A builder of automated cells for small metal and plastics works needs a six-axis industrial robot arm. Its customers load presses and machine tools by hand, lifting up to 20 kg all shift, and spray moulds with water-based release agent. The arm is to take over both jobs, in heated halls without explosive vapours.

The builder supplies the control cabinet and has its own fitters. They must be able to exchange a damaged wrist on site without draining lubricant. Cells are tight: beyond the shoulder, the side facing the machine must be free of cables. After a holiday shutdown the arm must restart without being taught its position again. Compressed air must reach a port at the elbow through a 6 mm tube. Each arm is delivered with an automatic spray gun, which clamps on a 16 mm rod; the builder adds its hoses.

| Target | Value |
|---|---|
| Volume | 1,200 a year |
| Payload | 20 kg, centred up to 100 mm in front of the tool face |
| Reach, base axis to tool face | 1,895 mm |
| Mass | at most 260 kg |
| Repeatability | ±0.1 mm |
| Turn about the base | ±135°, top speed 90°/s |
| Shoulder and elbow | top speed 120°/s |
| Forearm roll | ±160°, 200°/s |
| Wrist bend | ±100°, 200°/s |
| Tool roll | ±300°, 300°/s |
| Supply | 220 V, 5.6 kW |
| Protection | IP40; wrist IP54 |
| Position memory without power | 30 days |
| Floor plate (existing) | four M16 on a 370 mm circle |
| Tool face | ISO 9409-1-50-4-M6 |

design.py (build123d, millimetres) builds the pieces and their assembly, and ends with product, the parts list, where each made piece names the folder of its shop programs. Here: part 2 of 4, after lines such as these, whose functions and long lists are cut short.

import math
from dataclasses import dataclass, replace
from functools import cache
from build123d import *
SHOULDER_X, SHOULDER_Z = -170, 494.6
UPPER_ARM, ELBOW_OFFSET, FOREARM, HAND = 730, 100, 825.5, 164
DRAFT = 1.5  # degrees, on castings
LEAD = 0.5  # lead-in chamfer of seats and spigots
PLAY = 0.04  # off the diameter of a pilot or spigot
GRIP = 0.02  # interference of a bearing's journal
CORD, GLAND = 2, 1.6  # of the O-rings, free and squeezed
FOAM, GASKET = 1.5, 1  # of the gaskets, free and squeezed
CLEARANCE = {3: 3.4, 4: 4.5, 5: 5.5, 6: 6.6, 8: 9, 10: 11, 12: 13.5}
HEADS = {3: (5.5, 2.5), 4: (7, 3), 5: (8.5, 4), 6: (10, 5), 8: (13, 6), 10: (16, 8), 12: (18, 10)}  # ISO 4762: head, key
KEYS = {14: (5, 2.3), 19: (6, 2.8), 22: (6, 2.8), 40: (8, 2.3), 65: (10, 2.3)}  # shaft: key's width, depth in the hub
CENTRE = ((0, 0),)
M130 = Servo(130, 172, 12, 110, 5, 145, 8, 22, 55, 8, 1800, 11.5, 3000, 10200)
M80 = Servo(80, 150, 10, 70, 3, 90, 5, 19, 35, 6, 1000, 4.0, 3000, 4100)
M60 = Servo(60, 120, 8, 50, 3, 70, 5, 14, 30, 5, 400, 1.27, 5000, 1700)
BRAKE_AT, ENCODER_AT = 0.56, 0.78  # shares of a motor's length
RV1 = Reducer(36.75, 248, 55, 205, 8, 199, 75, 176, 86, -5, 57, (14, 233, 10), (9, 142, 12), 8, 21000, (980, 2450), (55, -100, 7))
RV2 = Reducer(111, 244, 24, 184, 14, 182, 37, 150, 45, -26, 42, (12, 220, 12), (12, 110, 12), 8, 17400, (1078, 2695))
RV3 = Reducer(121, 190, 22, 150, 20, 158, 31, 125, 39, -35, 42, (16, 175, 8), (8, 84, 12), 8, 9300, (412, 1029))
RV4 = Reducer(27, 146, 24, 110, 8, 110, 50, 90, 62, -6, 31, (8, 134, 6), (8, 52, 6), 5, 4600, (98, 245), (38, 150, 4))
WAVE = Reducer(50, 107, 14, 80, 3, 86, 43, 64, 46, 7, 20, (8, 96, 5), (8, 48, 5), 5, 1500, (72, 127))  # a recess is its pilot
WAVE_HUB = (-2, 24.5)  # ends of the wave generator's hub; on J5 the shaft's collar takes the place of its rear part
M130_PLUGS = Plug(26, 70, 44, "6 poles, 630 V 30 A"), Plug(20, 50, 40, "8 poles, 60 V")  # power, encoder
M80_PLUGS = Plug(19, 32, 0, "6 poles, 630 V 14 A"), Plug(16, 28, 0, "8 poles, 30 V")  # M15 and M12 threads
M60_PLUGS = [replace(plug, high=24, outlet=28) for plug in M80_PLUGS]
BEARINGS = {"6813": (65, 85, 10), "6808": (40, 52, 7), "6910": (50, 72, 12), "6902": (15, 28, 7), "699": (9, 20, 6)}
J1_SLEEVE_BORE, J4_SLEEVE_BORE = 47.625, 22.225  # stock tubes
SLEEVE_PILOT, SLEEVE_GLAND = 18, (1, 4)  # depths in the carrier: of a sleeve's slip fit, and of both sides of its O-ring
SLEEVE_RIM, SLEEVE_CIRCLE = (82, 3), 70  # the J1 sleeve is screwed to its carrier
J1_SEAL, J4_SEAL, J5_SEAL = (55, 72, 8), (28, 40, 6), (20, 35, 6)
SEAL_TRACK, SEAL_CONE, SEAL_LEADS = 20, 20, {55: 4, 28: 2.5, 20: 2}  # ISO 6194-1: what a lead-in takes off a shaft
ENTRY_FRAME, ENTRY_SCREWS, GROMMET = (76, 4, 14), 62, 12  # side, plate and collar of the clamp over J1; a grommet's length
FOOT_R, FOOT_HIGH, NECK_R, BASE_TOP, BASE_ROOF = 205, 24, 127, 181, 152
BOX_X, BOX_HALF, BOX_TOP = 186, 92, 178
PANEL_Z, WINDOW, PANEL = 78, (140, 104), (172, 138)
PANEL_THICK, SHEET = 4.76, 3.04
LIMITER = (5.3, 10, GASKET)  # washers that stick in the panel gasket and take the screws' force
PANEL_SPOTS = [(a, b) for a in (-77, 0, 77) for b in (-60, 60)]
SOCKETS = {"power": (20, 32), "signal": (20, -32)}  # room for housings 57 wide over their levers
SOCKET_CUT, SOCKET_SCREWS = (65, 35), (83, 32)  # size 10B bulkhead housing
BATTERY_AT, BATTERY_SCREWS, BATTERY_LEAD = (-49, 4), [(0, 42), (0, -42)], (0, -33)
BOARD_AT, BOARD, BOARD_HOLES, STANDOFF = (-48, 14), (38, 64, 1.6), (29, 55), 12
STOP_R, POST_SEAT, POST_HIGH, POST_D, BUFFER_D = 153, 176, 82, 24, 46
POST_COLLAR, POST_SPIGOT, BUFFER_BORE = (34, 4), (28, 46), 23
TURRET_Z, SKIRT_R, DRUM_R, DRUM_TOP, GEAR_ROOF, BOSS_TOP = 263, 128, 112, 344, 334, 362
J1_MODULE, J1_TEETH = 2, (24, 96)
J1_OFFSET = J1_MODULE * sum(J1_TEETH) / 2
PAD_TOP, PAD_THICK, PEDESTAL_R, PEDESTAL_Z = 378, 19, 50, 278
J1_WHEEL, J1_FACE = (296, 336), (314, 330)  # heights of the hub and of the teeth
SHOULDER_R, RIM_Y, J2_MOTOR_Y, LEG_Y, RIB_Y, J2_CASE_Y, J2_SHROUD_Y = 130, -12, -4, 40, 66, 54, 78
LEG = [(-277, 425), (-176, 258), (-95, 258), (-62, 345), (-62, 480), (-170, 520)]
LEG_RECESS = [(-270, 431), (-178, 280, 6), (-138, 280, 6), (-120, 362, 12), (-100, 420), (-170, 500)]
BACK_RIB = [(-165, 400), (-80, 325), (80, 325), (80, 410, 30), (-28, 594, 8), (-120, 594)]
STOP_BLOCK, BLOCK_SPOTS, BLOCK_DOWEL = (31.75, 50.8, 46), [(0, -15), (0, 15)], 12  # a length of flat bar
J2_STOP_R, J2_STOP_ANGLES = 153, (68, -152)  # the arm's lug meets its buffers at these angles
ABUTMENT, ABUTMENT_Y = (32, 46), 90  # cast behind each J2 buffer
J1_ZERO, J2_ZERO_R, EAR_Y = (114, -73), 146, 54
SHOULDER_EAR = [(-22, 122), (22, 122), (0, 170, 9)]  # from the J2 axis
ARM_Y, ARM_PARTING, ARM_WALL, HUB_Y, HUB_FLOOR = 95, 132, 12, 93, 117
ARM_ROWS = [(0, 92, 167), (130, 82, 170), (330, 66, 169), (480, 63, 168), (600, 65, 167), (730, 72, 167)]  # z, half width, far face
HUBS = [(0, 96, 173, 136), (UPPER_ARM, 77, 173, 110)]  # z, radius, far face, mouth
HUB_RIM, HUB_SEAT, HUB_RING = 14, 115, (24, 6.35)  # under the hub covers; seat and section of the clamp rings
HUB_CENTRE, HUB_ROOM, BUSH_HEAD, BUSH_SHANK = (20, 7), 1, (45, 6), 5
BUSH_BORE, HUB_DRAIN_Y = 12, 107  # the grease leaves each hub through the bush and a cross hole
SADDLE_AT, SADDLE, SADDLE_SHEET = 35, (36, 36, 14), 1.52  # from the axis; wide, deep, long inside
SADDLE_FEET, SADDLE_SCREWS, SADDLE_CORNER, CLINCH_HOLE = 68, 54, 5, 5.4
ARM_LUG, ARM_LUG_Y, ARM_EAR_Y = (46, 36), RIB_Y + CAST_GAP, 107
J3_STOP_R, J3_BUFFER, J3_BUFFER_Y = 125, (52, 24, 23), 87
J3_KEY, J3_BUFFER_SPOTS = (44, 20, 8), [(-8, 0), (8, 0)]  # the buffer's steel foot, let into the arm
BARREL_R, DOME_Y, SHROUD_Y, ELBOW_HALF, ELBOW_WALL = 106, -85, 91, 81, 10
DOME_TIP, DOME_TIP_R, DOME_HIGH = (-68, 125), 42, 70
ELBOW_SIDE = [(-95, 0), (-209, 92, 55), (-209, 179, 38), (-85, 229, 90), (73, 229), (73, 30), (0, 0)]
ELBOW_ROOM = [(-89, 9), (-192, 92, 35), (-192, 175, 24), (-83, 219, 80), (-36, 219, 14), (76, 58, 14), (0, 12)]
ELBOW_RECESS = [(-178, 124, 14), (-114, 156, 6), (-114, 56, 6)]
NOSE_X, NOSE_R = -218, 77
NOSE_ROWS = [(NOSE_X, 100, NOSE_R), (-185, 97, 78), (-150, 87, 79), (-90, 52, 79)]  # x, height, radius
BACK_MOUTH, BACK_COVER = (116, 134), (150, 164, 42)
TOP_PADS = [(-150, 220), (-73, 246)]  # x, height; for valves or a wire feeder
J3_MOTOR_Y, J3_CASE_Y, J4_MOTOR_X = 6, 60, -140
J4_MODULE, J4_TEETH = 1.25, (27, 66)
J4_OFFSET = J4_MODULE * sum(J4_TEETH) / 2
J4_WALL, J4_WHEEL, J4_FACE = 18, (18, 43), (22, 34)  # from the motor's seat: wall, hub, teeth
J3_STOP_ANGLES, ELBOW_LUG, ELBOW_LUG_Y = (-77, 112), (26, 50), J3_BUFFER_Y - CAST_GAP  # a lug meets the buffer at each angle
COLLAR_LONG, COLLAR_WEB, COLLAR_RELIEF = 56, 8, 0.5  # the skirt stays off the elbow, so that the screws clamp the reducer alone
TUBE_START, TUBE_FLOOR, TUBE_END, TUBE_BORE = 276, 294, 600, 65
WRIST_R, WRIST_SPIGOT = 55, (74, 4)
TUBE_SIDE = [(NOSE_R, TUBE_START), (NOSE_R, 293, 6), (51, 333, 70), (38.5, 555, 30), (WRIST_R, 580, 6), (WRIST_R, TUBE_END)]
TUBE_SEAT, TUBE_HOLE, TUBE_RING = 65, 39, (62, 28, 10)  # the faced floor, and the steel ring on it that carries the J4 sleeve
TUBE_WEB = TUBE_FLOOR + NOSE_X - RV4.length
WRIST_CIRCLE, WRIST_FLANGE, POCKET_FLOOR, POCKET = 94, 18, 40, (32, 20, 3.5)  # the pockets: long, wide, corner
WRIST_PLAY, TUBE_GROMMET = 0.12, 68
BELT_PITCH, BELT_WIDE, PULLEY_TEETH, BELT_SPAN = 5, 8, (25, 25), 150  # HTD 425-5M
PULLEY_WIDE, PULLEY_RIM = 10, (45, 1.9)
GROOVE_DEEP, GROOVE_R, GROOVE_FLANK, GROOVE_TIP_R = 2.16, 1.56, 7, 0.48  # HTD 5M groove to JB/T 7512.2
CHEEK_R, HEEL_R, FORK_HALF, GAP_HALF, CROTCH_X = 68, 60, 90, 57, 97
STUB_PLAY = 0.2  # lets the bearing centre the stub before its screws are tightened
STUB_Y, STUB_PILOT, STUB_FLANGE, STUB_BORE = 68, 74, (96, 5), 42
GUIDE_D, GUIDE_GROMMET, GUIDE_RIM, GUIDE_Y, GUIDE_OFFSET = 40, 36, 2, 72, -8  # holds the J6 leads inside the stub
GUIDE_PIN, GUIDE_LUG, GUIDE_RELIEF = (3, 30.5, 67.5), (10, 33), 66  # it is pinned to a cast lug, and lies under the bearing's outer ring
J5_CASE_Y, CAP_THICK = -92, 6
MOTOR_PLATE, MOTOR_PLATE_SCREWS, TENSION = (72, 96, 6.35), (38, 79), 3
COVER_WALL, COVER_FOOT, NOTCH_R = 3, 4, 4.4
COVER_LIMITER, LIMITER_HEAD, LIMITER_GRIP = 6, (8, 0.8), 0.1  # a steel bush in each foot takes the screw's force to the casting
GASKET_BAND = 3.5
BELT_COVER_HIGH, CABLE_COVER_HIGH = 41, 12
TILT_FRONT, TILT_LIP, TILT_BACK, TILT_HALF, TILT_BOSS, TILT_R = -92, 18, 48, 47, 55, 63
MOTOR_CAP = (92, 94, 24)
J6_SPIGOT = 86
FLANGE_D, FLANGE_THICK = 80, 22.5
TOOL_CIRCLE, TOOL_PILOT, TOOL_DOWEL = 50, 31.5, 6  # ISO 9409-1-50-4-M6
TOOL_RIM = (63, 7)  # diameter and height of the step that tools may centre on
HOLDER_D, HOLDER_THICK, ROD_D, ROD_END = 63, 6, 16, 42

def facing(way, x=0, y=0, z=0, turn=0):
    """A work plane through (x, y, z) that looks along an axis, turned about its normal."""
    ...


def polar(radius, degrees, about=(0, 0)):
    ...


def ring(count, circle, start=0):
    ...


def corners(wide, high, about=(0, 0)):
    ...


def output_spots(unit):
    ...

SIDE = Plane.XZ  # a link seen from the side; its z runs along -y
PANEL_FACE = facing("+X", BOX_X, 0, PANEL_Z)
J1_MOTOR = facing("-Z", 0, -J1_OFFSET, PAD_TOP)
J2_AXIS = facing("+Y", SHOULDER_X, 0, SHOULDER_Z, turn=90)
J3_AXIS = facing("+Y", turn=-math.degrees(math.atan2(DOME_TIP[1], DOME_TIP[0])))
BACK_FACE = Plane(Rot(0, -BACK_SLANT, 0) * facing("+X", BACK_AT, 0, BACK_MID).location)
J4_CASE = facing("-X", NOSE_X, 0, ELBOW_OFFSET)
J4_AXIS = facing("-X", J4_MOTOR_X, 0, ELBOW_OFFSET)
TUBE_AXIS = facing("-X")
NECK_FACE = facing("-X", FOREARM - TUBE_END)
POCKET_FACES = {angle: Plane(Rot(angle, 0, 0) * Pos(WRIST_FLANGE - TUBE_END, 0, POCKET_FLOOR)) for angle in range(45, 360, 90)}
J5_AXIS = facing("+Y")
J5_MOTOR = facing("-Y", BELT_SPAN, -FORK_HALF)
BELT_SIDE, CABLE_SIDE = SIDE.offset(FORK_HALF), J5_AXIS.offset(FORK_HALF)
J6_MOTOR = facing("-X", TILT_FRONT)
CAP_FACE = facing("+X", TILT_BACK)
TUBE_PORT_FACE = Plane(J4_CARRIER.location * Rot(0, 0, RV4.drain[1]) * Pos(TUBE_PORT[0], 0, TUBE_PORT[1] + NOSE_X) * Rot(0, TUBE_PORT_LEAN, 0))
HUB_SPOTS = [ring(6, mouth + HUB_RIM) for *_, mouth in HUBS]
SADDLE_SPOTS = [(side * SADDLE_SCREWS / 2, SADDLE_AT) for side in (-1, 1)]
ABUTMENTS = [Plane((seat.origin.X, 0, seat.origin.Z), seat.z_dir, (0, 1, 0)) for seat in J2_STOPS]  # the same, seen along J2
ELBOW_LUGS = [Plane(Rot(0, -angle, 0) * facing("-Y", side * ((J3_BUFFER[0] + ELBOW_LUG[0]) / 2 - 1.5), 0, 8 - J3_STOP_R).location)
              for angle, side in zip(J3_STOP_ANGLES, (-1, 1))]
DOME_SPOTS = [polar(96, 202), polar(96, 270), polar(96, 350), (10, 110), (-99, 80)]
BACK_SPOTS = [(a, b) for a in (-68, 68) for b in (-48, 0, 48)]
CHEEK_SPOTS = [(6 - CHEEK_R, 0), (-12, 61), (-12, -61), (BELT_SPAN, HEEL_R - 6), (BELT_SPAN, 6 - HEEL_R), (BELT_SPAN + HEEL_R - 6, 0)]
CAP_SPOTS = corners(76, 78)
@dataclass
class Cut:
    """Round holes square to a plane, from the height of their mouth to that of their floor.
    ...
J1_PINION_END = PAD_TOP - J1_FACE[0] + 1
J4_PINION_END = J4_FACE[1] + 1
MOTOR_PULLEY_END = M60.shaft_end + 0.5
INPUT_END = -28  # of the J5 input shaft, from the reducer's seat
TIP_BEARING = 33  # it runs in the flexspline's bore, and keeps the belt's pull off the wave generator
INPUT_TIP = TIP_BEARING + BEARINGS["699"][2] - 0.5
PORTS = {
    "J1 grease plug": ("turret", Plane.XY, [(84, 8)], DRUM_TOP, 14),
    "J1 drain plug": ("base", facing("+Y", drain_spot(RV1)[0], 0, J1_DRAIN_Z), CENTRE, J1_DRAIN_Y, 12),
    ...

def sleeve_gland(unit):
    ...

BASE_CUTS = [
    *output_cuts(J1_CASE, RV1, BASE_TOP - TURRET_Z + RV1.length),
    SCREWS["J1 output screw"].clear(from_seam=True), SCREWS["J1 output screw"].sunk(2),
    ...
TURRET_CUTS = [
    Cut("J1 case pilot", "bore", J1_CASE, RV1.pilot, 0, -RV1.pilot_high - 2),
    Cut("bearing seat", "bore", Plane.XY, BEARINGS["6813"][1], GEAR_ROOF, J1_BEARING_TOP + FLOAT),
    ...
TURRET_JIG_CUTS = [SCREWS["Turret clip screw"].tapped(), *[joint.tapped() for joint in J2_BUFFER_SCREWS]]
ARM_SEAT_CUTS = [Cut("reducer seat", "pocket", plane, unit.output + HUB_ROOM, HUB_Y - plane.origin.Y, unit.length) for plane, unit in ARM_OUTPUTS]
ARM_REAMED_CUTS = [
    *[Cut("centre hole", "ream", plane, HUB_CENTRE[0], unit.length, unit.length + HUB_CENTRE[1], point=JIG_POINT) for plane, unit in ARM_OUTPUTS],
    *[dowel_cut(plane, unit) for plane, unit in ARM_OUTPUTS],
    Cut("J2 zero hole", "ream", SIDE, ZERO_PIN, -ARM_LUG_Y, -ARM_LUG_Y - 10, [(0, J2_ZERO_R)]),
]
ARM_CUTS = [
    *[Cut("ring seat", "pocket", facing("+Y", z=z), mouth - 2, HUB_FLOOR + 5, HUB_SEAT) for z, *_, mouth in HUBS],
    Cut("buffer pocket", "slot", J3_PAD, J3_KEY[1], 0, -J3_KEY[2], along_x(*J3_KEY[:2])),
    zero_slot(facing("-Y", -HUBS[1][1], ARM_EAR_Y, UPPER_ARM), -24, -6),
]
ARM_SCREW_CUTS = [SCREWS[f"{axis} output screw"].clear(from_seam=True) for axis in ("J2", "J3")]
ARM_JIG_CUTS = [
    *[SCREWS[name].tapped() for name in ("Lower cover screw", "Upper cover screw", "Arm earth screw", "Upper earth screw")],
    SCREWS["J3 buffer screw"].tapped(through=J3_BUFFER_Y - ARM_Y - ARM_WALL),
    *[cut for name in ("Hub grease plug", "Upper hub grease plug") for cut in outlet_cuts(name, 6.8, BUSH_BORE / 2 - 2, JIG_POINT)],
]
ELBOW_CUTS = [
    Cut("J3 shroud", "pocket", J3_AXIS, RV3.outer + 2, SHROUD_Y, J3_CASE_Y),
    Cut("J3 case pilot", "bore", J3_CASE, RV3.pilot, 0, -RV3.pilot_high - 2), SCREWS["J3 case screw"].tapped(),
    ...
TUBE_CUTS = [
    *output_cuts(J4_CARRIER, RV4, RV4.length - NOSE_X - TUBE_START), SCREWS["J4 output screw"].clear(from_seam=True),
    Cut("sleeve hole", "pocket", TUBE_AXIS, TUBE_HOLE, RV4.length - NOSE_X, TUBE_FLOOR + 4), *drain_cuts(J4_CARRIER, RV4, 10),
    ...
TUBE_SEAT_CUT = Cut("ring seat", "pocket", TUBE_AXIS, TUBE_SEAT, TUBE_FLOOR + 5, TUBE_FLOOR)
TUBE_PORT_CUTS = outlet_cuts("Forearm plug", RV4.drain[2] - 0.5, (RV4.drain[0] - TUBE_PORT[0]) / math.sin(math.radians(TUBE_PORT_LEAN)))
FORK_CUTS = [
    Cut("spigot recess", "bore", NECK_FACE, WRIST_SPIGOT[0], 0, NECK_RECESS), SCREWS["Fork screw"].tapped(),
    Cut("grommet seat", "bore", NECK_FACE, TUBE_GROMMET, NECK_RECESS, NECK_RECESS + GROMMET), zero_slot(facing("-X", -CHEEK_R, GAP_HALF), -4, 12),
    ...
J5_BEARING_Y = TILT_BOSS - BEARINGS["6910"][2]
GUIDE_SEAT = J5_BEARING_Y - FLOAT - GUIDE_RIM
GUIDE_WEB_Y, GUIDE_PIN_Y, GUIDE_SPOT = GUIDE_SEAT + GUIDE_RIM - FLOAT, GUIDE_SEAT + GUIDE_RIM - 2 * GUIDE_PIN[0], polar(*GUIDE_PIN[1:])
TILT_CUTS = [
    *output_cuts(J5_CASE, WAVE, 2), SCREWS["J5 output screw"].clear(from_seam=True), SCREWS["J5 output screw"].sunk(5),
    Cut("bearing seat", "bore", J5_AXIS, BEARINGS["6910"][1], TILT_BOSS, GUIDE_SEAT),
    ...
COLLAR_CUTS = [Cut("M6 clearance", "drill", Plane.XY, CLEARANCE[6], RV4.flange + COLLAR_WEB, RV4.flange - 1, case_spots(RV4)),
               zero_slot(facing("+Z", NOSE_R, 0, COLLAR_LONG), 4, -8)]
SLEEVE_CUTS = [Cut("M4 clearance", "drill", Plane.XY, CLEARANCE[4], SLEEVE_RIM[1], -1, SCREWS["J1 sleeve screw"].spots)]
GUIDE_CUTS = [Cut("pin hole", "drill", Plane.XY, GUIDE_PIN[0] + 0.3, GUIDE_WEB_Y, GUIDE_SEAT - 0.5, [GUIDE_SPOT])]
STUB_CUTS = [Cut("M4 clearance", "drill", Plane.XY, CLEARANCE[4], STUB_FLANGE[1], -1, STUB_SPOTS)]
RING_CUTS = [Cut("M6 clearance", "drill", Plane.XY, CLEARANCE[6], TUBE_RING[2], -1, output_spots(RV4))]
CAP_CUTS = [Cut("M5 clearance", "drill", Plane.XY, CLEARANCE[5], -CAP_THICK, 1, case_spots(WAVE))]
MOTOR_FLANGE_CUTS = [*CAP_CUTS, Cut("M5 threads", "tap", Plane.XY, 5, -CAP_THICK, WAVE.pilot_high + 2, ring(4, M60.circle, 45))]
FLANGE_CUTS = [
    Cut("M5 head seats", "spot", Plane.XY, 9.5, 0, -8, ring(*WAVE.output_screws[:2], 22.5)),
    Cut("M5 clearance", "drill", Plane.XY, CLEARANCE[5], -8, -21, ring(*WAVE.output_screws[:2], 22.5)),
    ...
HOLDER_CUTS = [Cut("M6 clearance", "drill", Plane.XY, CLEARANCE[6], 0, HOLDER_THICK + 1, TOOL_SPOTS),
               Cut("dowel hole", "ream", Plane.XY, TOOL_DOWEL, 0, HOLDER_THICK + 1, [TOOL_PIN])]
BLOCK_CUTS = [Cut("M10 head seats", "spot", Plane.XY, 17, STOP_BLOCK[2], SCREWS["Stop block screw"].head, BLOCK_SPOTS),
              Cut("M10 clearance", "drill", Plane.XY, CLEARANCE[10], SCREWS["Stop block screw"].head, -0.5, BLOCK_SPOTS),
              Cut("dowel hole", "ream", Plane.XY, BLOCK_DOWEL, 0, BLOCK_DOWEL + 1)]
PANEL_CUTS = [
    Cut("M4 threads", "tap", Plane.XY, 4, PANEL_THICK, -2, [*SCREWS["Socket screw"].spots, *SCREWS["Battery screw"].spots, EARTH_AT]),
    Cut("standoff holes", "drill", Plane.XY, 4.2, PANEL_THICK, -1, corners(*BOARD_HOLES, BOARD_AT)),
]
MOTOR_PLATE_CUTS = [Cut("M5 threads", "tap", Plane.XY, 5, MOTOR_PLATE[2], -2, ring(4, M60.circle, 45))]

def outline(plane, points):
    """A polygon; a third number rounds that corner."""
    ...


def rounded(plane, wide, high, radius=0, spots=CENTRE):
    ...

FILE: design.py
def circles(plane, d, spots=CENTRE):
    with BuildSketch(plane) as sketch:
        with Locations(*spots):
            Circle(d / 2)
    return sketch.sketch


def oblong(plane, long, wide):
    with BuildSketch(plane) as sketch:
        SlotOverall(long, wide)
    return sketch.sketch


def hexagon(plane, flats):
    with BuildSketch(plane) as sketch:
        RegularPolygon(flats / 2, 6, major_radius=False)
    return sketch.sketch


def pear(plane, radius, tip, tip_radius):
    """Two circles and their common tangents; the first lies about the plane's origin."""
    along = math.degrees(math.atan2(tip[1], tip[0]))
    spread = math.degrees(math.acos((radius - tip_radius) / math.hypot(*tip)))
    with BuildSketch(plane) as sketch:
        with BuildLine():
            large = ThreePointArc(*[polar(radius, along + a) for a in (spread, 180, -spread)])
            small = ThreePointArc(*[polar(tip_radius, along + a, tip) for a in (-spread, 0, spread)])
            Line(large @ 1, small @ 0)
            Line(small @ 1, large @ 0)
        make_face()
    return sketch.sketch


def turned(profile, plane=Plane.XY, mode=Mode.ADD):
    """Revolves a half section of (radius, height) about the plane's normal."""
    section = outline(Plane(plane.origin, plane.x_dir, -plane.y_dir), profile)
    return revolve(section, Axis(plane.origin, plane.z_dir), mode=mode)


def disc(d, start, end, plane=Plane.XY, spots=CENTRE, mode=Mode.ADD):
    return extrude(circles(plane.offset(start), d, spots), end - start, dir=plane.z_dir, mode=mode)


def steps(*rows):
    """One side of a turned section from (diameter, start, end) rows."""
    return [point for d, start, end in rows for point in ((d / 2, start), (d / 2, end))]


def broken(profile, *which, size=LEAD):
    """The section with chamfers at the corners of these numbers."""
    points = []
    for k, point in enumerate(profile):
        if k in which or k - len(profile) in which:
            for other in (profile[k - 1], profile[(k + 1) % len(profile)]):
                share = size / math.dist(point[:2], other[:2])
                points.append((point[0] + (other[0] - point[0]) * share, point[1] + (other[1] - point[1]) * share))
        else:
            points.append(point)
    return points


def drafted(sketch, *ends, edge=0, draft=DRAFT):
    """A side outline drawn out along y to one end or two, with draft, and rounded there."""
    start = sketch.faces()[0].center().Y
    with BuildPart() as part:
        for end in ends:
            for face in sketch.faces():
                extrude(face if face.normal_at().Y * (end - start) > 0 else -face, abs(end - start), taper=draft)
        if edge:
            fillet([e for e in part.edges() if any(abs(e.center().Y - end) < 0.01 for end in ends)], edge)
    return part.part


def blend(part, *pieces, radius):
    """Adds pieces to a casting and fillets the seam where they enter it."""
    before = part.part
    add(list(pieces))
    fillet(new_edges(before, *pieces, combined=part.part), radius)


def machine(cuts):
    """Takes the holes out of the piece that is being built."""
    tools = []
    for cut in cuts:
        if cut.kind == "slot":
            start, end = cut.points
            tools.append(extrude(oblong(Plane((start + end) / 2, end - start, cut.way), (end - start).length + cut.d, cut.d), -cut.depth, mode=Mode.PRIVATE))
        else:
            tool = turned(cut.profile, mode=Mode.PRIVATE)
            tools += [Plane(point, z_dir=cut.way).location * tool for point in cut.points]
    if tools:
        add(tools, mode=Mode.SUBTRACT)


def keyway(shaft, start, end):
    wide, deep = KEYS[shaft]
    extrude(rounded(Plane.XY.offset(start), shaft / 2 + deep, wide, spots=[((shaft / 2 + deep) / 2, 0)]), end - start, mode=Mode.SUBTRACT)


def fitted_key(shaft, start, end):
    """The DIN 6885 key that a bought shaft comes with; its flanks bear in the hub's keyway and carry the torque."""
    wide, deep = KEYS[shaft]
    extrude(rounded(Plane.XY.offset(start), deep + 1.7, wide - PLAY, spots=[(shaft / 2 + (deep - 2.3) / 2, 0)]), end - start)


def cast_section(plane, half, near, parting, far, radius):
    """A rounded box section that is widest at the parting; the plane's y is the pull."""
    lean = math.tan(math.radians(2 * DRAFT))
    low, high = half - (parting - near) * lean, half - (far - parting) * lean
    return outline(plane, [(low, near, radius), (half, parting), (high, far, radius), (-high, far, radius), (-half, parting), (-low, near, radius)])


# ---------------------------------------------------------------- castings: skin, room, piece
@cache
def base_skin():
    lean = BOX_TOP * math.tan(math.radians(DRAFT))
    with BuildPart() as skin:
        turned([(0, 0), (FOOT_R, 0), (FOOT_R - 1, FOOT_HIGH, 3), (180, FOOT_HIGH, 16), (134, 67, 125), (NECK_R, BOX_TOP), (0, BOX_TOP)])
        box = [(BOX_HALF, 0), (BOX_HALF - lean, BOX_TOP), (lean - BOX_HALF, BOX_TOP), (-BOX_HALF, 0)]
        blend(skin, extrude(outline(Plane.YZ, box), FOOT_R + 20, dir=(1, 0, 0), mode=Mode.PRIVATE), radius=10)
        fillet([edge for edge in skin.faces().sort_by(Axis.Z)[-1].edges() if edge.center().X < FOOT_R], 7)
        turned([(0, BOX_TOP), (100, BOX_TOP), (98, BASE_TOP), (0, BASE_TOP)])
        split(bisect_by=PANEL_FACE, keep=Keep.BOTTOM)
    return skin.part


@cache
def base_room():
    with BuildPart() as room:
        turned([(0, -10), (150, -10), (149, 22, 10), (114, 62, 90), (108, BASE_ROOF, 12), (28, BASE_ROOF, 8), (27, BASE_TOP + 10), (0, BASE_TOP + 10)])
        extrude(rounded(PANEL_FACE.offset(12), WINDOW[0], WINDOW[1] - 2, 10), -115)
    return room.part


def make_base():
    with BuildPart() as base:
        add(base_skin())
        add(base_room(), mode=Mode.SUBTRACT)
        machine(BASE_CUTS)
    return base.part


def standing(sketch, bottom, top):
    """An upright block of the turret whose underside rises toward -y, for draft."""
    with BuildPart() as block:
        extrude(sketch, top, dir=(0, 0, 1))
        split(bisect_by=Plane((0, -J1_OFFSET, bottom), z_dir=(0, math.tan(math.radians(DRAFT)), 1)), keep=Keep.TOP)
    return block.part


@cache
def shoulder_recess():
    with BuildPart() as recess:
        rim = SIDE.offset(1 - RIM_Y)
        add(drafted(circles(rim, 2 * SHOULDER_R - 18, [(SHOULDER_X, SHOULDER_Z)]), J2_MOTOR_Y + 2, draft=15))
        add(drafted(outline(rim, LEG_RECESS), J2_MOTOR_Y + 2, draft=15))
    return recess.part


def turret_drum():
    """The J1 gear case with its boss, and the motor's pedestal blended into it."""
    upright, nose = facing("+Z", turn=-90), -J1_OFFSET - PEDESTAL_R
    pedestal = [(-62, -56, 12), (-PEDESTAL_R + 4, nose, 44), (PEDESTAL_R - 4, nose, 44), (62, -56, 12)]
    with BuildPart() as drum:
        turned([(0, TURRET_Z), (SKIRT_R, TURRET_Z), (SKIRT_R, 282, 4), (DRUM_R + 1, 295, 6), (DRUM_R, DRUM_TOP, 6), (40, DRUM_TOP + 7), (0, DRUM_TOP + 7)], upright)
        blend(drum, standing(outline(Plane.XY, pedestal), PEDESTAL_Z, PAD_TOP - 5), radius=5)
        turned([(0, DRUM_TOP), (62, DRUM_TOP), (55, BOSS_TOP, 3), (0, BOSS_TOP)], upright)
    return drum.part


@cache
def turret_skin():
    shoulder = [(SHOULDER_X, SHOULDER_Z)]
    pad = M130.frame + 4
    with BuildPart() as skin:
        add(drafted(circles(SIDE, 2 * SHOULDER_R, shoulder), RIM_Y, J2_SHROUD_Y))
        add(drafted(outline(SIDE, LEG), RIM_Y, LEG_Y))
        fillet(skin.faces().sort_by(Axis.Y)[0].edges(), 3)
        add(shoulder_recess(), mode=Mode.SUBTRACT)
        add(drafted(rounded(SIDE, pad, pad, 12, shoulder), J2_MOTOR_Y))
        add(turret_drum())
        add(drafted(outline(SIDE.offset(-LEG_Y), BACK_RIB), RIB_Y, edge=4))
        add(drafted(outline(facing("-Y", SHOULDER_X, LEG_Y, SHOULDER_Z), SHOULDER_EAR), EAR_Y))
        add(drafted(rounded(ABUTMENTS[1].offset(LEG_Y), ABUTMENT[0] + 32, ABUTMENT[1] + 44, 8, [(-ABUTMENT[0] / 2 - 10, 20)]), RIB_Y))
        for plane in ABUTMENTS:
            add(drafted(rounded(plane.offset(RIB_Y), ABUTMENT[0] + 3, ABUTMENT[1], 4, [(1.5 - ABUTMENT[0] / 2, 0)]), ABUTMENT_Y))
        add(drafted(rounded(SIDE, 66, 38, 5, [(8 - STOP_R, TURRET_Z + 8)]), -27, 27))
        add(standing(rounded(Plane.XY, pad, pad, 12, [(0, -J1_OFFSET)]), PAD_TOP - PAD_THICK, PAD_TOP))
        add(drafted(rounded(SIDE, 34, 26, 6, [(110, TURRET_Z + 8)]), -104, edge=3))  # lug of the J1 zero hole
        split(bisect_by=Plane.XY.offset(TURRET_Z), keep=Keep.TOP)
    return skin.part


@cache
def turret_room():
    with BuildPart() as room:
        turned([(0, TURRET_Z - 12), (101, TURRET_Z - 12), (100.5, GEAR_ROOF, 2), (30, GEAR_ROOF), (30, BOSS_TOP + 10), (0, BOSS_TOP + 10)])
        turned([(0, -12), (31, -12), (30, 82, 5), (0, 82)], J1_MOTOR)
        turned([(0, RIM_Y), (30, RIM_Y), (30, 20), (87, 20, 5), (89, J2_CASE_Y + 3), (119, J2_CASE_Y + 3), (120, J2_SHROUD_Y + 10), (0, J2_SHROUD_Y + 10)], J2_AXIS)
    return room.part


def make_turret():
    with BuildPart() as turret:
        add(turret_skin())
        add(turret_room(), mode=Mode.SUBTRACT)
        machine(TURRET_CUTS + TURRET_JIG_CUTS)
    return turret.part


def arm_beam(wall):
    sections = [cast_section(Plane.XY.offset(z), half - wall, ARM_Y + wall, ARM_PARTING, far - wall, 20 - wall) for z, half, far in ARM_ROWS]
    return loft(sections)


@cache
def arm_skin():
    with BuildPart() as skin:
        arm_beam(0)
        for z, radius, far, mouth in HUBS:
            hub = [(0, HUB_Y), (radius - 2, HUB_Y), (radius, ARM_PARTING), (radius - 2, far, radius - 2 - mouth / 2 - HUB_RIM), (0, far)]
            turned(hub, facing("+Y", z=z, turn=90))
        inside = SIDE.offset(-ARM_Y - 4)
        blend(skin, drafted(rounded(inside, *ARM_LUG, 4, [(0, J2_STOP_R)]), ARM_LUG_Y, edge=2, draft=2),
              drafted(rounded(inside, J3_KEY[0] + 24, J3_KEY[1] + 12, 8, [(0, UPPER_ARM - J3_STOP_R)]), J3_BUFFER_Y, draft=3), radius=3)
        add(drafted(rounded(SIDE.offset(-ARM_PARTING), 26, 26, 5, [(-HUBS[1][1] - 6, UPPER_ARM)]), ARM_EAR_Y, ARM_PARTING + 22, edge=3))  # ear of the J3 zero slot
    return skin.part


@cache
def arm_room():
    with BuildPart() as room:
        arm_beam(ARM_WALL)
        for z, radius, *_ in HUBS:
            disc(2 * radius - 14, HUB_Y, HUB_FLOOR, facing("+Y", z=z), mode=Mode.SUBTRACT)
        for z, radius, far, mouth in HUBS:
            inner = radius - ARM_WALL - 1
            turned([(0, HUB_FLOOR), (inner, HUB_FLOOR, 5), (inner, far - 15, 5), (mouth / 2, far - 15), (mouth / 2, far + 10), (0, far + 10)],
                   facing("+Y", z=z, turn=90))
    return room.part


def make_upper_arm():
    with BuildPart() as arm:
        add(arm_skin())
        add(arm_room(), mode=Mode.SUBTRACT)
        machine(ARM_SEAT_CUTS + ARM_CUTS + ARM_SCREW_CUTS + ARM_REAMED_CUTS + ARM_JIG_CUTS)
    return arm.part


@cache
def elbow_box():
    """The gear case and motor room along J4, with the pads on its top."""
    with BuildPart() as box:
        add(drafted(outline(SIDE, ELBOW_SIDE), ELBOW_HALF, edge=20))
        blend(box, *[drafted(rounded(SIDE, 24, 50, 4, [(x, top - 25)]), 47, edge=2) for x, top in TOP_PADS], radius=5)
        mirror(about=SIDE)
        split(bisect_by=BACK_FACE, keep=Keep.BOTTOM)
    return box.part


@cache
def elbow_skin():
    _, _, [(port_x, _)], port_z, _ = PORTS["J4 grease plug"]
    with BuildPart() as skin:
        add(elbow_box())
        add(drafted(pear(SIDE, BARREL_R, DOME_TIP, DOME_TIP_R + 2), DOME_Y) + drafted(circles(SIDE, 2 * BARREL_R), SHROUD_Y))
        blend(skin, loft([circles(facing("+X", x, 0, z, turn=90), 2 * radius) for x, z, radius in NOSE_ROWS], mode=Mode.PRIVATE), radius=10)
        blend(skin, drafted(rounded(SIDE, 34, 44, 4, [(port_x - 6, port_z - 20)]), -24, 24, edge=2), radius=5)
        add(drafted(outline(SIDE.offset(ELBOW_HALF + 1), ELBOW_RECESS), 4 - ELBOW_HALF, draft=30), mode=Mode.SUBTRACT)
        for plane in ELBOW_LUGS:
            add(drafted(rounded(plane, *ELBOW_LUG, 8), ELBOW_LUG_Y, edge=2))
        add(drafted(circles(SIDE, 26, DOME_SPOTS[1:2]), DOME_Y, SHROUD_Y - 4, edge=3))
    return skin.part


@cache
def elbow_room():
    with BuildPart() as room:
        add(drafted(outline(SIDE, ELBOW_ROOM), ELBOW_WALL - ELBOW_HALF, ELBOW_HALF - ELBOW_WALL, edge=10))
        split(bisect_by=J4_AXIS.offset(-2), keep=Keep.BOTTOM)
        disc(2 * BARREL_R - 4, J3_MOTOR_Y - 2, SHROUD_Y, J3_AXIS, mode=Mode.SUBTRACT)
        well = pear(SIDE.offset(2 - J3_MOTOR_Y), BARREL_R - 16, DOME_TIP, DOME_TIP_R - 15)
        extrude(well, J3_MOTOR_Y - DOME_Y + 10, dir=(0, -1, 0))
        extrude(rounded(BACK_FACE.offset(12), *BACK_MOUTH, 14), -28)
        extrude(pear(J4_AXIS.offset(J4_WALL), 66, (0, 12 - J4_OFFSET), 38), 32, dir=J4_AXIS.z_dir)
        disc(RV4.pilot - 6, -40, 12, J4_CASE)
        turned([(0, 0), (22, 0), (22, 21), (70, 21, 4), (72, J3_CASE_Y + 3), (92, J3_CASE_Y + 3), (93, SHROUD_Y + 10), (0, SHROUD_Y + 10)], J3_AXIS)
    return room.part


def make_elbow_housing():
    with BuildPart() as elbow:
        add(elbow_skin())
        add(elbow_room(), mode=Mode.SUBTRACT)
        machine(ELBOW_CUTS)
    return elbow.part


@cache
def tube_skin():
    spigot = steps((WRIST_SPIGOT[0] - WRIST_PLAY, TUBE_END, TUBE_END + WRIST_SPIGOT[1]))
    with BuildPart() as skin:
        turned(broken([(0, TUBE_START), *TUBE_SIDE, *spigot, (0, spigot[1][1])], -2), TUBE_AXIS)
    return skin.part


@cache
def tube_room():
    with BuildPart() as room:
        floor = TUBE_FLOOR + 2.5
        turned([(0, TUBE_START - 12), (16, TUBE_START - 12), (16, floor), (61.5, floor, 4), (42, 329, 70), (TUBE_BORE / 2, 530),
                (TUBE_BORE / 2, TUBE_END + 16), (0, TUBE_END + 16)], TUBE_AXIS)
        disc(16, -36, 0, TUBE_PORT_FACE, mode=Mode.SUBTRACT)
    return room.part


def make_forearm_tube():
    with BuildPart() as tube:
        add(tube_skin())
        add(tube_room(), mode=Mode.SUBTRACT)
        for plane in POCKET_FACES.values():
            extrude(rounded(plane, *POCKET, [(POCKET[0] / 2, 0)]), WRIST_R - POCKET_FLOOR + 1, mode=Mode.SUBTRACT)
        machine([*TUBE_CUTS, TUBE_SEAT_CUT, *TUBE_PORT_CUTS])
    return tube.part


def cheek(plane, inset=0):
    return pear(plane, CHEEK_R - inset, (BELT_SPAN, 0), HEEL_R - inset)


@cache
def fork_gap():
    reach = CHEEK_R + 4
    wide = GAP_HALF + reach * math.tan(math.radians(DRAFT))
    crotch = [(CROTCH_X + 26, -reach), (CROTCH_X + 2, -44, 30), (CROTCH_X, 0), (CROTCH_X + 2, 44, 30), (CROTCH_X + 26, reach)]
    with BuildPart() as gap:
        extrude(outline(SIDE, [*crotch, (-reach, reach), (-reach, -reach)]), FORK_HALF, both=True)
        section = [(wide, -reach), (GAP_HALF, 0), (wide, reach), (-wide, reach), (-GAP_HALF, 0), (-wide, -reach)]
        extrude(outline(Plane.YZ, section), BELT_SPAN, both=True, mode=Mode.INTERSECT)
    return gap.part


@cache
def fork_skin():
    with BuildPart() as skin:
        extrude(cheek(SIDE), FORK_HALF, both=True)
        blend(skin, disc(2 * WRIST_R, 0, 70, NECK_FACE, mode=Mode.PRIVATE), radius=8)
        add(fork_gap(), mode=Mode.SUBTRACT)
        lips = skin.edges(Select.LAST).filter_by(Axis.Y).filter_by_position(Axis.Y, -1, 1).sort_by(Axis.Z)
        fillet([lips[0], lips[-1]], 8)
    return skin.part


@cache
def fork_room():
    with BuildPart() as room:
        box = [(CROTCH_X + 10, -50, 16), (BELT_SPAN + 47, -50, 44), (BELT_SPAN + 47, 50, 44), (CROTCH_X + 10, 50, 16)]
        extrude(outline(SIDE, box), FORK_HALF - 13, both=True)
        extrude(cheek(J5_AXIS.offset(STUB_Y + 2), 12), FORK_HALF - STUB_Y + 10, dir=(0, 1, 0))
        extrude(rounded(J5_MOTOR.offset(12), M60.frame + 6 + 2 * TENSION, M60.frame + 6, 6), -30)
        extrude(rounded(BELT_SIDE.offset(12), 34, 96, 10, [(80, 0)]), -36)
        disc(TUBE_BORE, -12, 60, NECK_FACE)
        disc(WAVE.nose - 6, -FORK_HALF - 12, -GAP_HALF - 7, J5_AXIS)
    return room.part


def make_wrist_fork():
    with BuildPart() as fork:
        add(fork_skin())
        add(fork_room(), mode=Mode.SUBTRACT)
        machine(FORK_CUTS)
    return fork.part


@cache
def tilt_skin():
    def section(x, high, half, radius):
        return cast_section(Plane((x, 0, 0), (0, 0, -1), (1, 0, 0)), high, -half, 0, half, radius)

    with BuildPart() as skin:
        extrude(section(TILT_FRONT, 59, TILT_BOSS, 32), TILT_LIP, dir=(1, 0, 0))
        loft([section(TILT_FRONT + TILT_LIP, 59, TILT_BOSS, 32), section(TILT_FRONT + TILT_LIP + 12, 53, TILT_HALF, 18),
              section(TILT_BACK, 50, TILT_HALF, 13)], ruled=True)
        add(drafted(circles(SIDE, 2 * TILT_R), J5_CASE_Y + WAVE.length - 2, TILT_BOSS, edge=5))
        split(bisect_by=CAP_FACE, keep=Keep.BOTTOM)
    return skin.part


@cache
def tilt_room():
    with BuildPart() as room:
        extrude(rounded(CAP_FACE.offset(12), 78, 82, 22), TILT_FRONT + TILT_LIP + 4 - TILT_BACK - 12)
        extrude(rounded(J6_MOTOR.offset(12), M60.frame + 5, M60.frame + 5, 12), -40)
        disc(65, 0, TILT_BOSS + 10, J5_AXIS)
        disc(*GUIDE_LUG, J5_BEARING_Y, J5_AXIS, [GUIDE_SPOT], mode=Mode.SUBTRACT)
    return room.part


def make_tilt_body():
    with BuildPart() as body:
        add(tilt_skin())
        add(tilt_room(), mode=Mode.SUBTRACT)
        machine(TILT_CUTS)
    return body.part

# ---------------------------------------------------------------- moulded covers
# name: outline for an inset, height, lean of the sides, radius of the crown's edge, screws
COVERS = {
    "dome": (lambda i: pear(Plane.XY, BARREL_R - 2.5 - i, DOME_TIP, DOME_TIP_R - 0.5 - i), DOME_HIGH, 9, 34, DOME_SPOTS),
    "back": (lambda i: rounded(Plane.XY, BACK_COVER[0] - 2 * i, BACK_COVER[1] - 2 * i, 33 - i), BACK_COVER[2], 12, 26, BACK_SPOTS),
    "belt": (lambda i: cheek(Plane.XY, 0.5 + i), BELT_COVER_HIGH, 3, 10, CHEEK_SPOTS),
    "cable": (lambda i: cheek(Plane.XY, 0.5 + i), CABLE_COVER_HIGH, 3, 7, CHEEK_SPOTS),
    "cap": (lambda i: rounded(Plane.XY, MOTOR_CAP[0] - 2 * i, MOTOR_CAP[1] - 2 * i, 12 - i), MOTOR_CAP[2], 1.5, 8, CAP_SPOTS),
}


def notches(name, wide, z=0):
    """A slot from each screw of a cover out through its rim."""
    shape, *_, spots = COVERS[name]
    rim = shape(0).faces()[0].outer_wire()
    with BuildSketch(*[Plane((*spot, z), rim.closest_points(Vertex(*spot, 0))[0] - Vector(*spot), (0, 0, 1)) for spot in spots]) as slots:
        SlotCenterPoint((10, 0), (0, 0), wide)
    return slots.sketch


@cache
def cover_body(name, wall=0):
    """A cover's outside, or with a wall the room in it; each screw stands in a notch that is open to the side."""
    shape, high, lean, edge, _ = COVERS[name]
    with BuildPart() as body:
        extrude(shape(wall), high - wall, taper=lean)
        fillet(body.edges().group_by(Axis.Z)[-1], edge - wall)
        extrude(notches(name, 2 * NOTCH_R + 1.5 * wall, 0 if wall else COVER_FOOT), high, taper=-2, mode=Mode.SUBTRACT)
    return body.part


def cover_holes(name):
    return [Pos(*spot) * Solid.make_cylinder((COVER_LIMITER - LIMITER_GRIP) / 2, COVER_FOOT) for spot in COVERS[name][4]]


def cover(name):
    with BuildPart() as shell:
        add(cover_body(name))
        add(cover_body(name, COVER_WALL), mode=Mode.SUBTRACT)
        add(cover_holes(name), mode=Mode.SUBTRACT)
    return shell.part


def gasket(name):
    """A band under a cover's rim that passes inboard of every screw; the limiters stand out of the feet, and set its squeeze."""
    shape = COVERS[name][0]
    with BuildPart() as band:
        with BuildSketch():
            add(shape(0))
            add(shape(GASKET_BAND), mode=Mode.SUBTRACT)
            add(notches(name, COVER_LIMITER + 0.6 + 2 * GASKET_BAND))
            add(shape(0), mode=Mode.INTERSECT)
            add(notches(name, COVER_LIMITER + 0.6), mode=Mode.SUBTRACT)
        extrude(amount=FOAM)
    return band.part


def make_cheek_gasket():
    return gasket("belt")


def make_cap_gasket():
    return gasket("cap")


def make_elbow_dome():
    return cover("dome")


def make_back_cover():
    return cover("back")


def make_belt_cover():
    return cover("belt")


def make_cable_cover():
    return cover("cable")


def make_motor_cap():
    return cover("cap")


# ---------------------------------------------------------------- turned pieces, as half sections about z
def bush(outside, inside, *chamfers):
    """A half section from rows of (diameter, start, end), low end first; its four end corners are chamfered."""
    outer, inner = steps(*outside), steps(*inside)[::-1]
    points = outer + inner
    ends = [k for k in (0, len(outer) - 1, len(outer), len(points) - 1) if points[k][0]]
    return broken(points, *ends, *chamfers)


def seal_cone(seal):
    """Small diameter and length of the lead-in of a seal's track."""
    return seal[0] - SEAL_LEADS[seal[0]], SEAL_LEADS[seal[0]] / 2 / math.tan(math.radians(SEAL_CONE))


def sleeve_section(unit, seal, bore, long, rim):
    """It slips into the carrier by hand, and a step shuts the O-ring's seat; the far end is the seal's hard, ground track."""
    (tip, cone), (_, shoulder, end) = seal_cone(seal), rim
    outside = steps((seal[0], cone - long, SEAL_TRACK - long), (seal[0] + 1, SEAL_TRACK + 1 - long, -SLEEVE_PILOT - 2),
                    (unit.bore - PLAY, -SLEEVE_PILOT, -SLEEVE_GLAND[0]), (sleeve_gland(unit) - 0.2, -SLEEVE_GLAND[0], shoulder), rim)
    return broken([(tip / 2, -long), *outside, *steps((bore, end, -long))], -3, -2, -1, size=0.8)


def tip_d(module, teeth):
    return module * (teeth + 2)


def pulley_d(teeth):
    return round(teeth * BELT_PITCH / math.pi - 1.14, 2)


J1_PINION_FACE = (PAD_TOP - J1_FACE[1] - 1, J1_PINION_END)
J4_PINION_FACE = (J4_FACE[0] - 1, J4_PINION_END)
MOTOR_PULLEY_FACE = (MOTOR_PULLEY_END - PULLEY_WIDE, MOTOR_PULLEY_END)
INPUT_PULLEY_FACE = (MOTOR_PULLEY_FACE[0] + FORK_HALF + J5_CASE_Y, 0.5 - INPUT_END)
INPUT_BEARING = WAVE_HUB[0] - BEARINGS["6902"][2]
INPUT_KEY, INPUT_KEYS = (14, 5, 3), (-19, 15.5)  # long, wide, sunk; places
INPUT_LEAD, INPUT_TRACK = seal_cone(J5_SEAL), 1.5  # the lip runs on a hard, ground collar of the shaft, between the two key seats
J6_GLAND = M60.pilot_high + GLAND - CAP_THICK
SECTIONS = {
    "J1 sleeve": sleeve_section(RV1, J1_SEAL, J1_SLEEVE_BORE, BOSS_TOP - 1 - TURRET_Z + RV1.length, (SLEEVE_RIM[0], 0, SLEEVE_RIM[1])),
    "J4 sleeve": sleeve_section(RV4, J4_SEAL, J4_SLEEVE_BORE, J4_MOTOR_X - NOSE_X + RV4.length, (TUBE_RING[1] + 2 * GRIP, TUBE_WEB, TUBE_WEB + TUBE_RING[2])),
    "J1 wheel": bush([(84, J1_WHEEL[0], J1_FACE[0]), (tip_d(J1_MODULE, J1_TEETH[1]), *J1_FACE), (73, J1_FACE[1], J1_WHEEL[1])], [(65, *J1_WHEEL)]),
    "J4 wheel": bush([(44, J4_WHEEL[0], J4_FACE[0]), (tip_d(J4_MODULE, J4_TEETH[1]), *J4_FACE), (54, J4_FACE[1], J4_WHEEL[1])], [(40, *J4_WHEEL)]),
    "J1 pinion": bush([(36, 6, J1_PINION_FACE[0]), (tip_d(J1_MODULE, J1_TEETH[0]), *J1_PINION_FACE)], [(M130.shaft, 6, J1_PINION_END)]),
    "J4 pinion": bush([(26, 4, J4_PINION_FACE[0]), (tip_d(J4_MODULE, J4_TEETH[0]), *J4_PINION_FACE)], [(M60.shaft, 4, J4_PINION_END)]),
    "Stop post": bush([(POST_SPIGOT[0] - PLAY, -POST_SPIGOT[1], 0), (POST_COLLAR[0], 0, POST_COLLAR[1]), (POST_D, POST_COLLAR[1], POST_HIGH)], [(0, -POST_SPIGOT[1], POST_HIGH)]),
    "J4 clamp ring": bush([(TUBE_RING[0], 0, TUBE_RING[2])], [(TUBE_RING[1], 0, TUBE_RING[2])]),
    "Centring bush": bush([(BUSH_HEAD[0] - PLAY / 2, -BUSH_HEAD[1], 0), (HUB_CENTRE[0] + 2.5 * GRIP, 0, BUSH_SHANK)], [(BUSH_BORE, -BUSH_HEAD[1], BUSH_SHANK)]),
    "J5 cable guide": bush([(BEARINGS["6910"][1] - 2 * PLAY, GUIDE_SEAT, GUIDE_SEAT + GUIDE_RIM), (GUIDE_D, GUIDE_SEAT + GUIDE_RIM, GUIDE_Y)],
                           [(GUIDE_GROMMET - 2, GUIDE_SEAT, GUIDE_Y - GROMMET), (GUIDE_GROMMET, GUIDE_Y - GROMMET, GUIDE_Y)]),
    "Collar": bush([(2 * NOSE_R, COLLAR_RELIEF, COLLAR_LONG)], [(RV4.outer + 0.2, COLLAR_RELIEF, RV4.flange), (RV4.nose + 1, RV4.flange, RV4.flange + COLLAR_WEB),
                                                                (RV4.outer + 1, RV4.flange + COLLAR_WEB, COLLAR_LONG)]),
    "Motor pulley": bush([(25, 4, MOTOR_PULLEY_FACE[0] - 2), (PULLEY_RIM[0], MOTOR_PULLEY_FACE[0] - 2, MOTOR_PULLEY_FACE[0]),
                          (pulley_d(PULLEY_TEETH[0]), *MOTOR_PULLEY_FACE)], [(M60.shaft, 4, MOTOR_PULLEY_END)]),
    "Input pulley": bush([(18, -INPUT_BEARING, 12), (28, 12, INPUT_PULLEY_FACE[0] - 2), (PULLEY_RIM[0], INPUT_PULLEY_FACE[0] - 2, INPUT_PULLEY_FACE[0]),
                          (pulley_d(PULLEY_TEETH[1]), *INPUT_PULLEY_FACE)], [(M60.shaft, -INPUT_BEARING, INPUT_PULLEY_FACE[1])]),
    "J5 input shaft": bush([(14 - PLAY / 2, INPUT_END, INPUT_BEARING), (BEARINGS["6902"][0] + GRIP / 2, INPUT_BEARING, WAVE_HUB[0]),
                            (INPUT_LEAD[0], WAVE_HUB[0], INPUT_TRACK - INPUT_LEAD[1]), (J5_SEAL[0], INPUT_TRACK, WAVE.back),
                            (14 - PLAY / 2, WAVE.back, WAVE_HUB[1] - 0.5), (BEARINGS["699"][0] - PLAY / 4, WAVE_HUB[1] - 0.5, INPUT_TIP)], [(0, INPUT_END, INPUT_TIP)]),
    "J5 spacer": bush([(18, WAVE_HUB[1], TIP_BEARING - 2), (12, TIP_BEARING - 2, TIP_BEARING)], [(BEARINGS["699"][0] + 0.1, WAVE_HUB[1], TIP_BEARING)]),
    "J5 bearing cap": bush([(38, INPUT_BEARING - 2, -CAP_THICK), (WAVE.outer, -CAP_THICK, 0), (WAVE.pilot - PLAY, 0, WAVE.pilot_high), (44, WAVE.pilot_high, J5_SEAL[2])],
                           [(24, INPUT_BEARING - 2, INPUT_BEARING), (BEARINGS["6902"][1] + PLAY, INPUT_BEARING, 0), (J5_SEAL[1], 0, J5_SEAL[2])], 2, 5),
    "J5 stub": bush([(BEARINGS["6910"][0] + GRIP, J5_BEARING_Y - STUB_Y, TILT_BOSS - STUB_Y), (57, TILT_BOSS - STUB_Y, -9), (STUB_PILOT - STUB_PLAY, -9, 0),
                     (STUB_FLANGE[0], 0, STUB_FLANGE[1])], [(STUB_BORE, J5_BEARING_Y - STUB_Y, STUB_FLANGE[1])], 4),
    "J6 motor flange": bush([(J6_SPIGOT - 0.1, -CAP_THICK - 2.5, -CAP_THICK), (WAVE.outer, -CAP_THICK, 0), (WAVE.pilot - PLAY, 0, WAVE.pilot_high)],
                            [(81, -CAP_THICK - 2.5, -CAP_THICK), (M60.pilot, -CAP_THICK, J6_GLAND), (M60.pilot - 10, J6_GLAND, WAVE.pilot_high)]),
    "Tool flange": bush([(FLANGE_D, -FLANGE_THICK, -TOOL_RIM[1]), (TOOL_RIM[0] - PLAY, -TOOL_RIM[1], 0)],
                        [(WAVE.output, -FLANGE_THICK, -20), (20, -20, -6), (TOOL_PILOT, -6, 0)], 1),
    "Tool holder": bush([(TOOL_PILOT - PLAY, -4, 0), (HOLDER_D, 0, HOLDER_THICK), (ROD_D - PLAY, HOLDER_THICK, ROD_END)], [(0, -4, ROD_END)], 3),
}
SHAFT_CUTS = [Cut("M5 thread", "tap", Plane.XY, 5, INPUT_END, INPUT_END + 11), Cut("M4 thread", "tap", Plane.XY, 4, INPUT_TIP, INPUT_TIP - 8)]
BACKLASH = 0.04  # modules, on each gear; the flanks are hobbed and hardened, not ground
GEARS = {  # module, teeth, their ends, bore
    "J1 wheel": (J1_MODULE, J1_TEETH[1], J1_FACE, 65), "J1 pinion": (J1_MODULE, J1_TEETH[0], J1_PINION_FACE, M130.shaft),
    "J4 wheel": (J4_MODULE, J4_TEETH[1], J4_FACE, 40), "J4 pinion": (J4_MODULE, J4_TEETH[0], J4_PINION_FACE, M60.shaft),
}
PULLEYS = {"Motor pulley": (PULLEY_TEETH[0], MOTOR_PULLEY_FACE), "Input pulley": (PULLEY_TEETH[1], INPUT_PULLEY_FACE)}


def ends_of(name):
    heights = [z for _, z in SECTIONS[name]]
    return min(heights), max(heights)


def round_piece(name, cuts=()):
    with BuildPart() as piece:
        turned(SECTIONS[name])
        machine(cuts)
    return piece.part


def gear(name):
    """A keyed spur gear with 20 degree involute teeth."""
    module, teeth, (start, end), bore = GEARS[name]
    pitch_r, pressure = module * teeth / 2, math.radians(20)
    base_r, root_r, tip_r = pitch_r * math.cos(pressure), pitch_r - 1.25 * module, pitch_r + 1.2 * module

    def flank(radius, side):
        angle = math.acos(min(base_r / radius, 1))
        half = (math.pi / 2 + BACKLASH) / teeth - (math.tan(pressure) - pressure) + math.tan(angle) - angle
        return polar(radius, side * math.degrees(half) + 180 / teeth)

    with BuildSketch() as gap:
        with BuildLine():
            for side in (-1, 1):
                ThreePointArc(flank(max(base_r, root_r), side), flank(pitch_r, side), flank(tip_r, side))
                if base_r > root_r:
                    Line(flank(root_r, side), flank(base_r, side))
            for radius in (root_r, tip_r):
                Line(flank(radius, -1), flank(radius, 1))
        make_face()
    with BuildPart() as wheel:
        turned(SECTIONS[name])
        with BuildSketch(Plane.XY.offset(start)):
            with PolarLocations(0, teeth):
                add(gap.sketch)
        extrude(amount=end - start, mode=Mode.SUBTRACT)
        keyway(bore, *ends_of(name))
    return wheel.part


def pulley(name):
    """A keyed pulley with HTD 5M grooves: a round root, short open flanks and rounded tips."""
    teeth, (start, end) = PULLEYS[name]
    radius = pulley_d(teeth) / 2
    with BuildSketch() as groove:
        with BuildLine():
            root = CenterArc((0, 0), GROOVE_R, 90 + GROOVE_FLANK, 180 - 2 * GROOVE_FLANK)
            Polyline(root @ 0, root @ 0 + polar(GROOVE_DEEP, GROOVE_FLANK), root @ 1 + polar(GROOVE_DEEP, -GROOVE_FLANK), root @ 1)
        make_face()
    with BuildSketch() as toothed:
        Circle(radius)
        with PolarLocations(radius - GROOVE_DEEP + GROOVE_R, teeth, 180 / teeth):
            add(groove.sketch, mode=Mode.SUBTRACT)
        fillet([flank.vertices().sort_by_distance((0, 0, 0))[-1] for flank in toothed.edges().filter_by(GeomType.LINE)], GROOVE_TIP_R)
    with BuildPart() as wheel:
        turned(SECTIONS[name])
        with BuildSketch(Plane.XY.offset(start)):
            Circle(radius + 1)
            add(toothed.sketch, mode=Mode.SUBTRACT)
        extrude(amount=end - start, mode=Mode.SUBTRACT)
        keyway(M60.shaft, *ends_of(name))
    return wheel.part


def make_j1_wheel():
    return gear("J1 wheel")


def make_j1_pinion():
    return gear("J1 pinion")


def make_j4_wheel():
    return gear("J4 wheel")


def make_j4_pinion():
    return gear("J4 pinion")


def make_motor_pulley():
    return pulley("Motor pulley")


def make_input_pulley():
    return pulley("Input pulley")


def make_j1_sleeve():
    return round_piece("J1 sleeve", SLEEVE_CUTS)


def make_j4_sleeve():
    return round_piece("J4 sleeve")


def make_collar():
    return round_piece("Collar", COLLAR_CUTS)


def make_j5_bearing_cap():
    return round_piece("J5 bearing cap", CAP_CUTS)


def make_j5_spacer():
    return round_piece("J5 spacer")


def make_stop_post():
    return round_piece("Stop post")


def make_j4_clamp_ring():
    return round_piece("J4 clamp ring", RING_CUTS)


def make_centring_bush():
    return round_piece("Centring bush")


def make_j5_cable_guide():
    with BuildPart() as guide:
        turned(SECTIONS["J5 cable guide"])
        turned(steps((GUIDE_D, GUIDE_WEB_Y, GUIDE_SEAT + GUIDE_RIM), (GUIDE_RELIEF, GUIDE_SEAT + GUIDE_RIM, GUIDE_WEB_Y)), mode=Mode.SUBTRACT)
        machine(GUIDE_CUTS)
    return guide.part


def make_j5_stub():
    return round_piece("J5 stub", STUB_CUTS)


def make_j6_motor_flange():
    return round_piece("J6 motor flange", MOTOR_FLANGE_CUTS)


def make_tool_flange():
    return round_piece("Tool flange", FLANGE_CUTS)


def make_tool_holder():
    return round_piece("Tool holder", HOLDER_CUTS)


def key_seat(z):
    return facing("+X", M60.shaft / 2 - INPUT_KEY[2], 0, z, turn=90)


def make_j5_input_shaft():
    with BuildPart() as shaft:
        turned(SECTIONS["J5 input shaft"])
        machine(SHAFT_CUTS)
        with BuildSketch(*[key_seat(z) for z in INPUT_KEYS]):
            SlotOverall(*INPUT_KEY[:2])
        extrude(amount=INPUT_KEY[1], mode=Mode.SUBTRACT)
    return shaft.part


# ---------------------------------------------------------------- plates, block and board
def make_connector_plate():
    with BuildPart() as plate:
        extrude(rounded(Plane.XY, *PANEL, 6), PANEL_THICK)
        extrude(rounded(Plane.XY, *SOCKET_CUT, 2, list(SOCKETS.values())), PANEL_THICK, mode=Mode.SUBTRACT)
        disc(8.5, 0, PANEL_THICK, spots=[(BATTERY_AT[0] + BATTERY_LEAD[0], BATTERY_AT[1] + BATTERY_LEAD[1])], mode=Mode.SUBTRACT)
        disc(CLEARANCE[5], 0, PANEL_THICK, spots=PANEL_SPOTS, mode=Mode.SUBTRACT)
        machine(PANEL_CUTS)
    return plate.part


def make_panel_gasket():
    with BuildPart() as gasket:
        extrude(rounded(Plane.XY, *PANEL, 6), FOAM)
        extrude(rounded(Plane.XY, WINDOW[0] - 3, WINDOW[1] - 1, 6), FOAM, mode=Mode.SUBTRACT)
        disc(LIMITER[1], 0, FOAM, spots=PANEL_SPOTS, mode=Mode.SUBTRACT)
    return gasket.part


def hub_cover(hub):
    with BuildPart() as plate:
        disc(HUBS[hub][3] + 2 * HUB_RIM, 0, SHEET)
        disc(32.5, 0, SHEET, mode=Mode.SUBTRACT)
        disc(CLEARANCE[5], 0, SHEET, spots=HUB_SPOTS[hub], mode=Mode.SUBTRACT)
        disc(CLEARANCE[4], 0, SHEET, spots=SADDLE_SPOTS, mode=Mode.SUBTRACT)
    return plate.part


def make_lower_hub_cover():
    return hub_cover(0)


def make_upper_hub_cover():
    return hub_cover(1)


def make_hub_saddle():
    (wide, deep, long), sheet, foot = SADDLE, SADDLE_SHEET, SADDLE_FEET / 2
    half = [(wide / 2, -deep, sheet), (wide / 2, 0, 2 * sheet), (foot, 0), (foot, -sheet), (wide / 2 + sheet, -sheet, sheet), (wide / 2 + sheet, -deep - sheet, 2 * sheet)]
    with BuildPart() as saddle:
        extrude(outline(Plane.XZ, half + [(-x, *rest) for x, *rest in half[::-1]]), long / 2, both=True)
        ends = saddle.edges().filter_by(Axis.Z).group_by(Axis.X)
        fillet(ends[0] + ends[-1], SADDLE_CORNER)
        disc(CLINCH_HOLE, -sheet, 0, spots=ring(2, SADDLE_SCREWS), mode=Mode.SUBTRACT)
    return saddle.part


def clamp_ring(hub, unit):  # spreads the output screws' force over the light alloy
    outer = HUBS[hub][3] - 3
    with BuildPart() as plate:
        disc(outer, 0, HUB_RING[1])
        disc(outer - 2 * HUB_RING[0], 0, HUB_RING[1], mode=Mode.SUBTRACT)
        disc(CLEARANCE[12], 0, HUB_RING[1], spots=output_spots(unit), mode=Mode.SUBTRACT)
    return plate.part


def make_j2_clamp_ring():
    return clamp_ring(0, RV2)


def make_j3_clamp_ring():
    return clamp_ring(1, RV3)


def make_j5_motor_plate():  # its slots tension the belt
    wide, high, thick = MOTOR_PLATE
    with BuildPart() as plate:
        with BuildSketch():
            RectangleRounded(wide, high, 16)
            Circle(M60.pilot / 2 + 0.15, mode=Mode.SUBTRACT)
            with Locations(*corners(*MOTOR_PLATE_SCREWS)):
                SlotCenterToCenter(TENSION, CLEARANCE[5], mode=Mode.SUBTRACT)
            with Locations((0, HEEL_R - 6), (0, 6 - HEEL_R)):
                Circle(9, mode=Mode.SUBTRACT)
        extrude(amount=thick)
        machine(MOTOR_PLATE_CUTS)
    return plate.part


def make_pulley_rim():  # keeps the belt on the motor pulley
    with BuildPart() as rim:
        disc(PULLEY_RIM[0], 0, PULLEY_RIM[1])
        disc(CLEARANCE[5], 0, PULLEY_RIM[1], mode=Mode.SUBTRACT)
    return rim.part


def make_stop_block():
    with BuildPart() as block:
        extrude(rounded(Plane.XY, *STOP_BLOCK[:2]), STOP_BLOCK[2])
        machine(BLOCK_CUTS)
    return block.part


def make_battery_board():
    with BuildPart() as board:
        extrude(rounded(Plane.XY, *BOARD[:2]), BOARD[2])
        disc(3.2, 0, BOARD[2], spots=corners(*BOARD_HOLES), mode=Mode.SUBTRACT)
    return board.part


# ---------------------------------------------------------------- bought: motors
MOTOR_SOCKETS = {  # power, encoder
    M130: list(zip([facing("+X", 75, 0, -70), facing("+X", 64, 0, -152)], M130_PLUGS)),
    M80: list(zip([facing("+X", 45, 0, -70), facing("+X", 40, 0, -128)], M80_PLUGS)),
    M60: list(zip([facing("-Z", -12, y, -M60.length - 1) for y in (-11, 11)], M60_PLUGS)),
}


def motor_body(motor, front, back):
    """A length of the ribbed housing, with a flute over each screw."""
    flute = 0.4 * motor.frame
    with BuildSketch(Plane.XY.offset(-back)) as section:
        Rectangle(motor.frame - 1, motor.frame - 1)
        with Locations(*ring(4, motor.circle - HEADS[motor.screw][0] - 3 + flute, 45)):
            Circle(flute / 2, mode=Mode.SUBTRACT)
        if motor is M130:
            with PolarLocations(motor.frame / 2, 4), GridLocations(0, 12, 1, 5):
                Rectangle(6, 4, mode=Mode.SUBTRACT)
    extrude(section.sketch, back - front)


def motor_socket(plane, plug):
    extrude(rounded(plane, plug.d + 3, plug.d + 3, 8 if plug in M60_PLUGS else 2), -plug.d * 0.7)
    disc(plug.d - 4, 0, 5, plane)


@cache
def make_stator(motor):
    with BuildPart() as stator:
        extrude(rounded(Plane.XY, motor.frame, motor.frame, 0.12 * motor.frame), -motor.flange)
        turned(broken([(0, 0), *steps((motor.pilot - PLAY, 0, motor.pilot_high)), (0, motor.pilot_high)], 2))
        motor_body(motor, motor.flange, BRAKE_AT * motor.length)
        if motor is not M60:
            motor_socket(*MOTOR_SOCKETS[motor][0])
        disc(CLEARANCE[motor.screw], -motor.flange, 0, spots=ring(4, motor.circle, 45), mode=Mode.SUBTRACT)
        disc(motor.shaft + 6, -motor.length, motor.pilot_high, mode=Mode.SUBTRACT)
        disc(motor.frame / 2 + 1, 6 - BRAKE_AT * motor.length, -motor.flange, mode=Mode.SUBTRACT)
    return stator.part
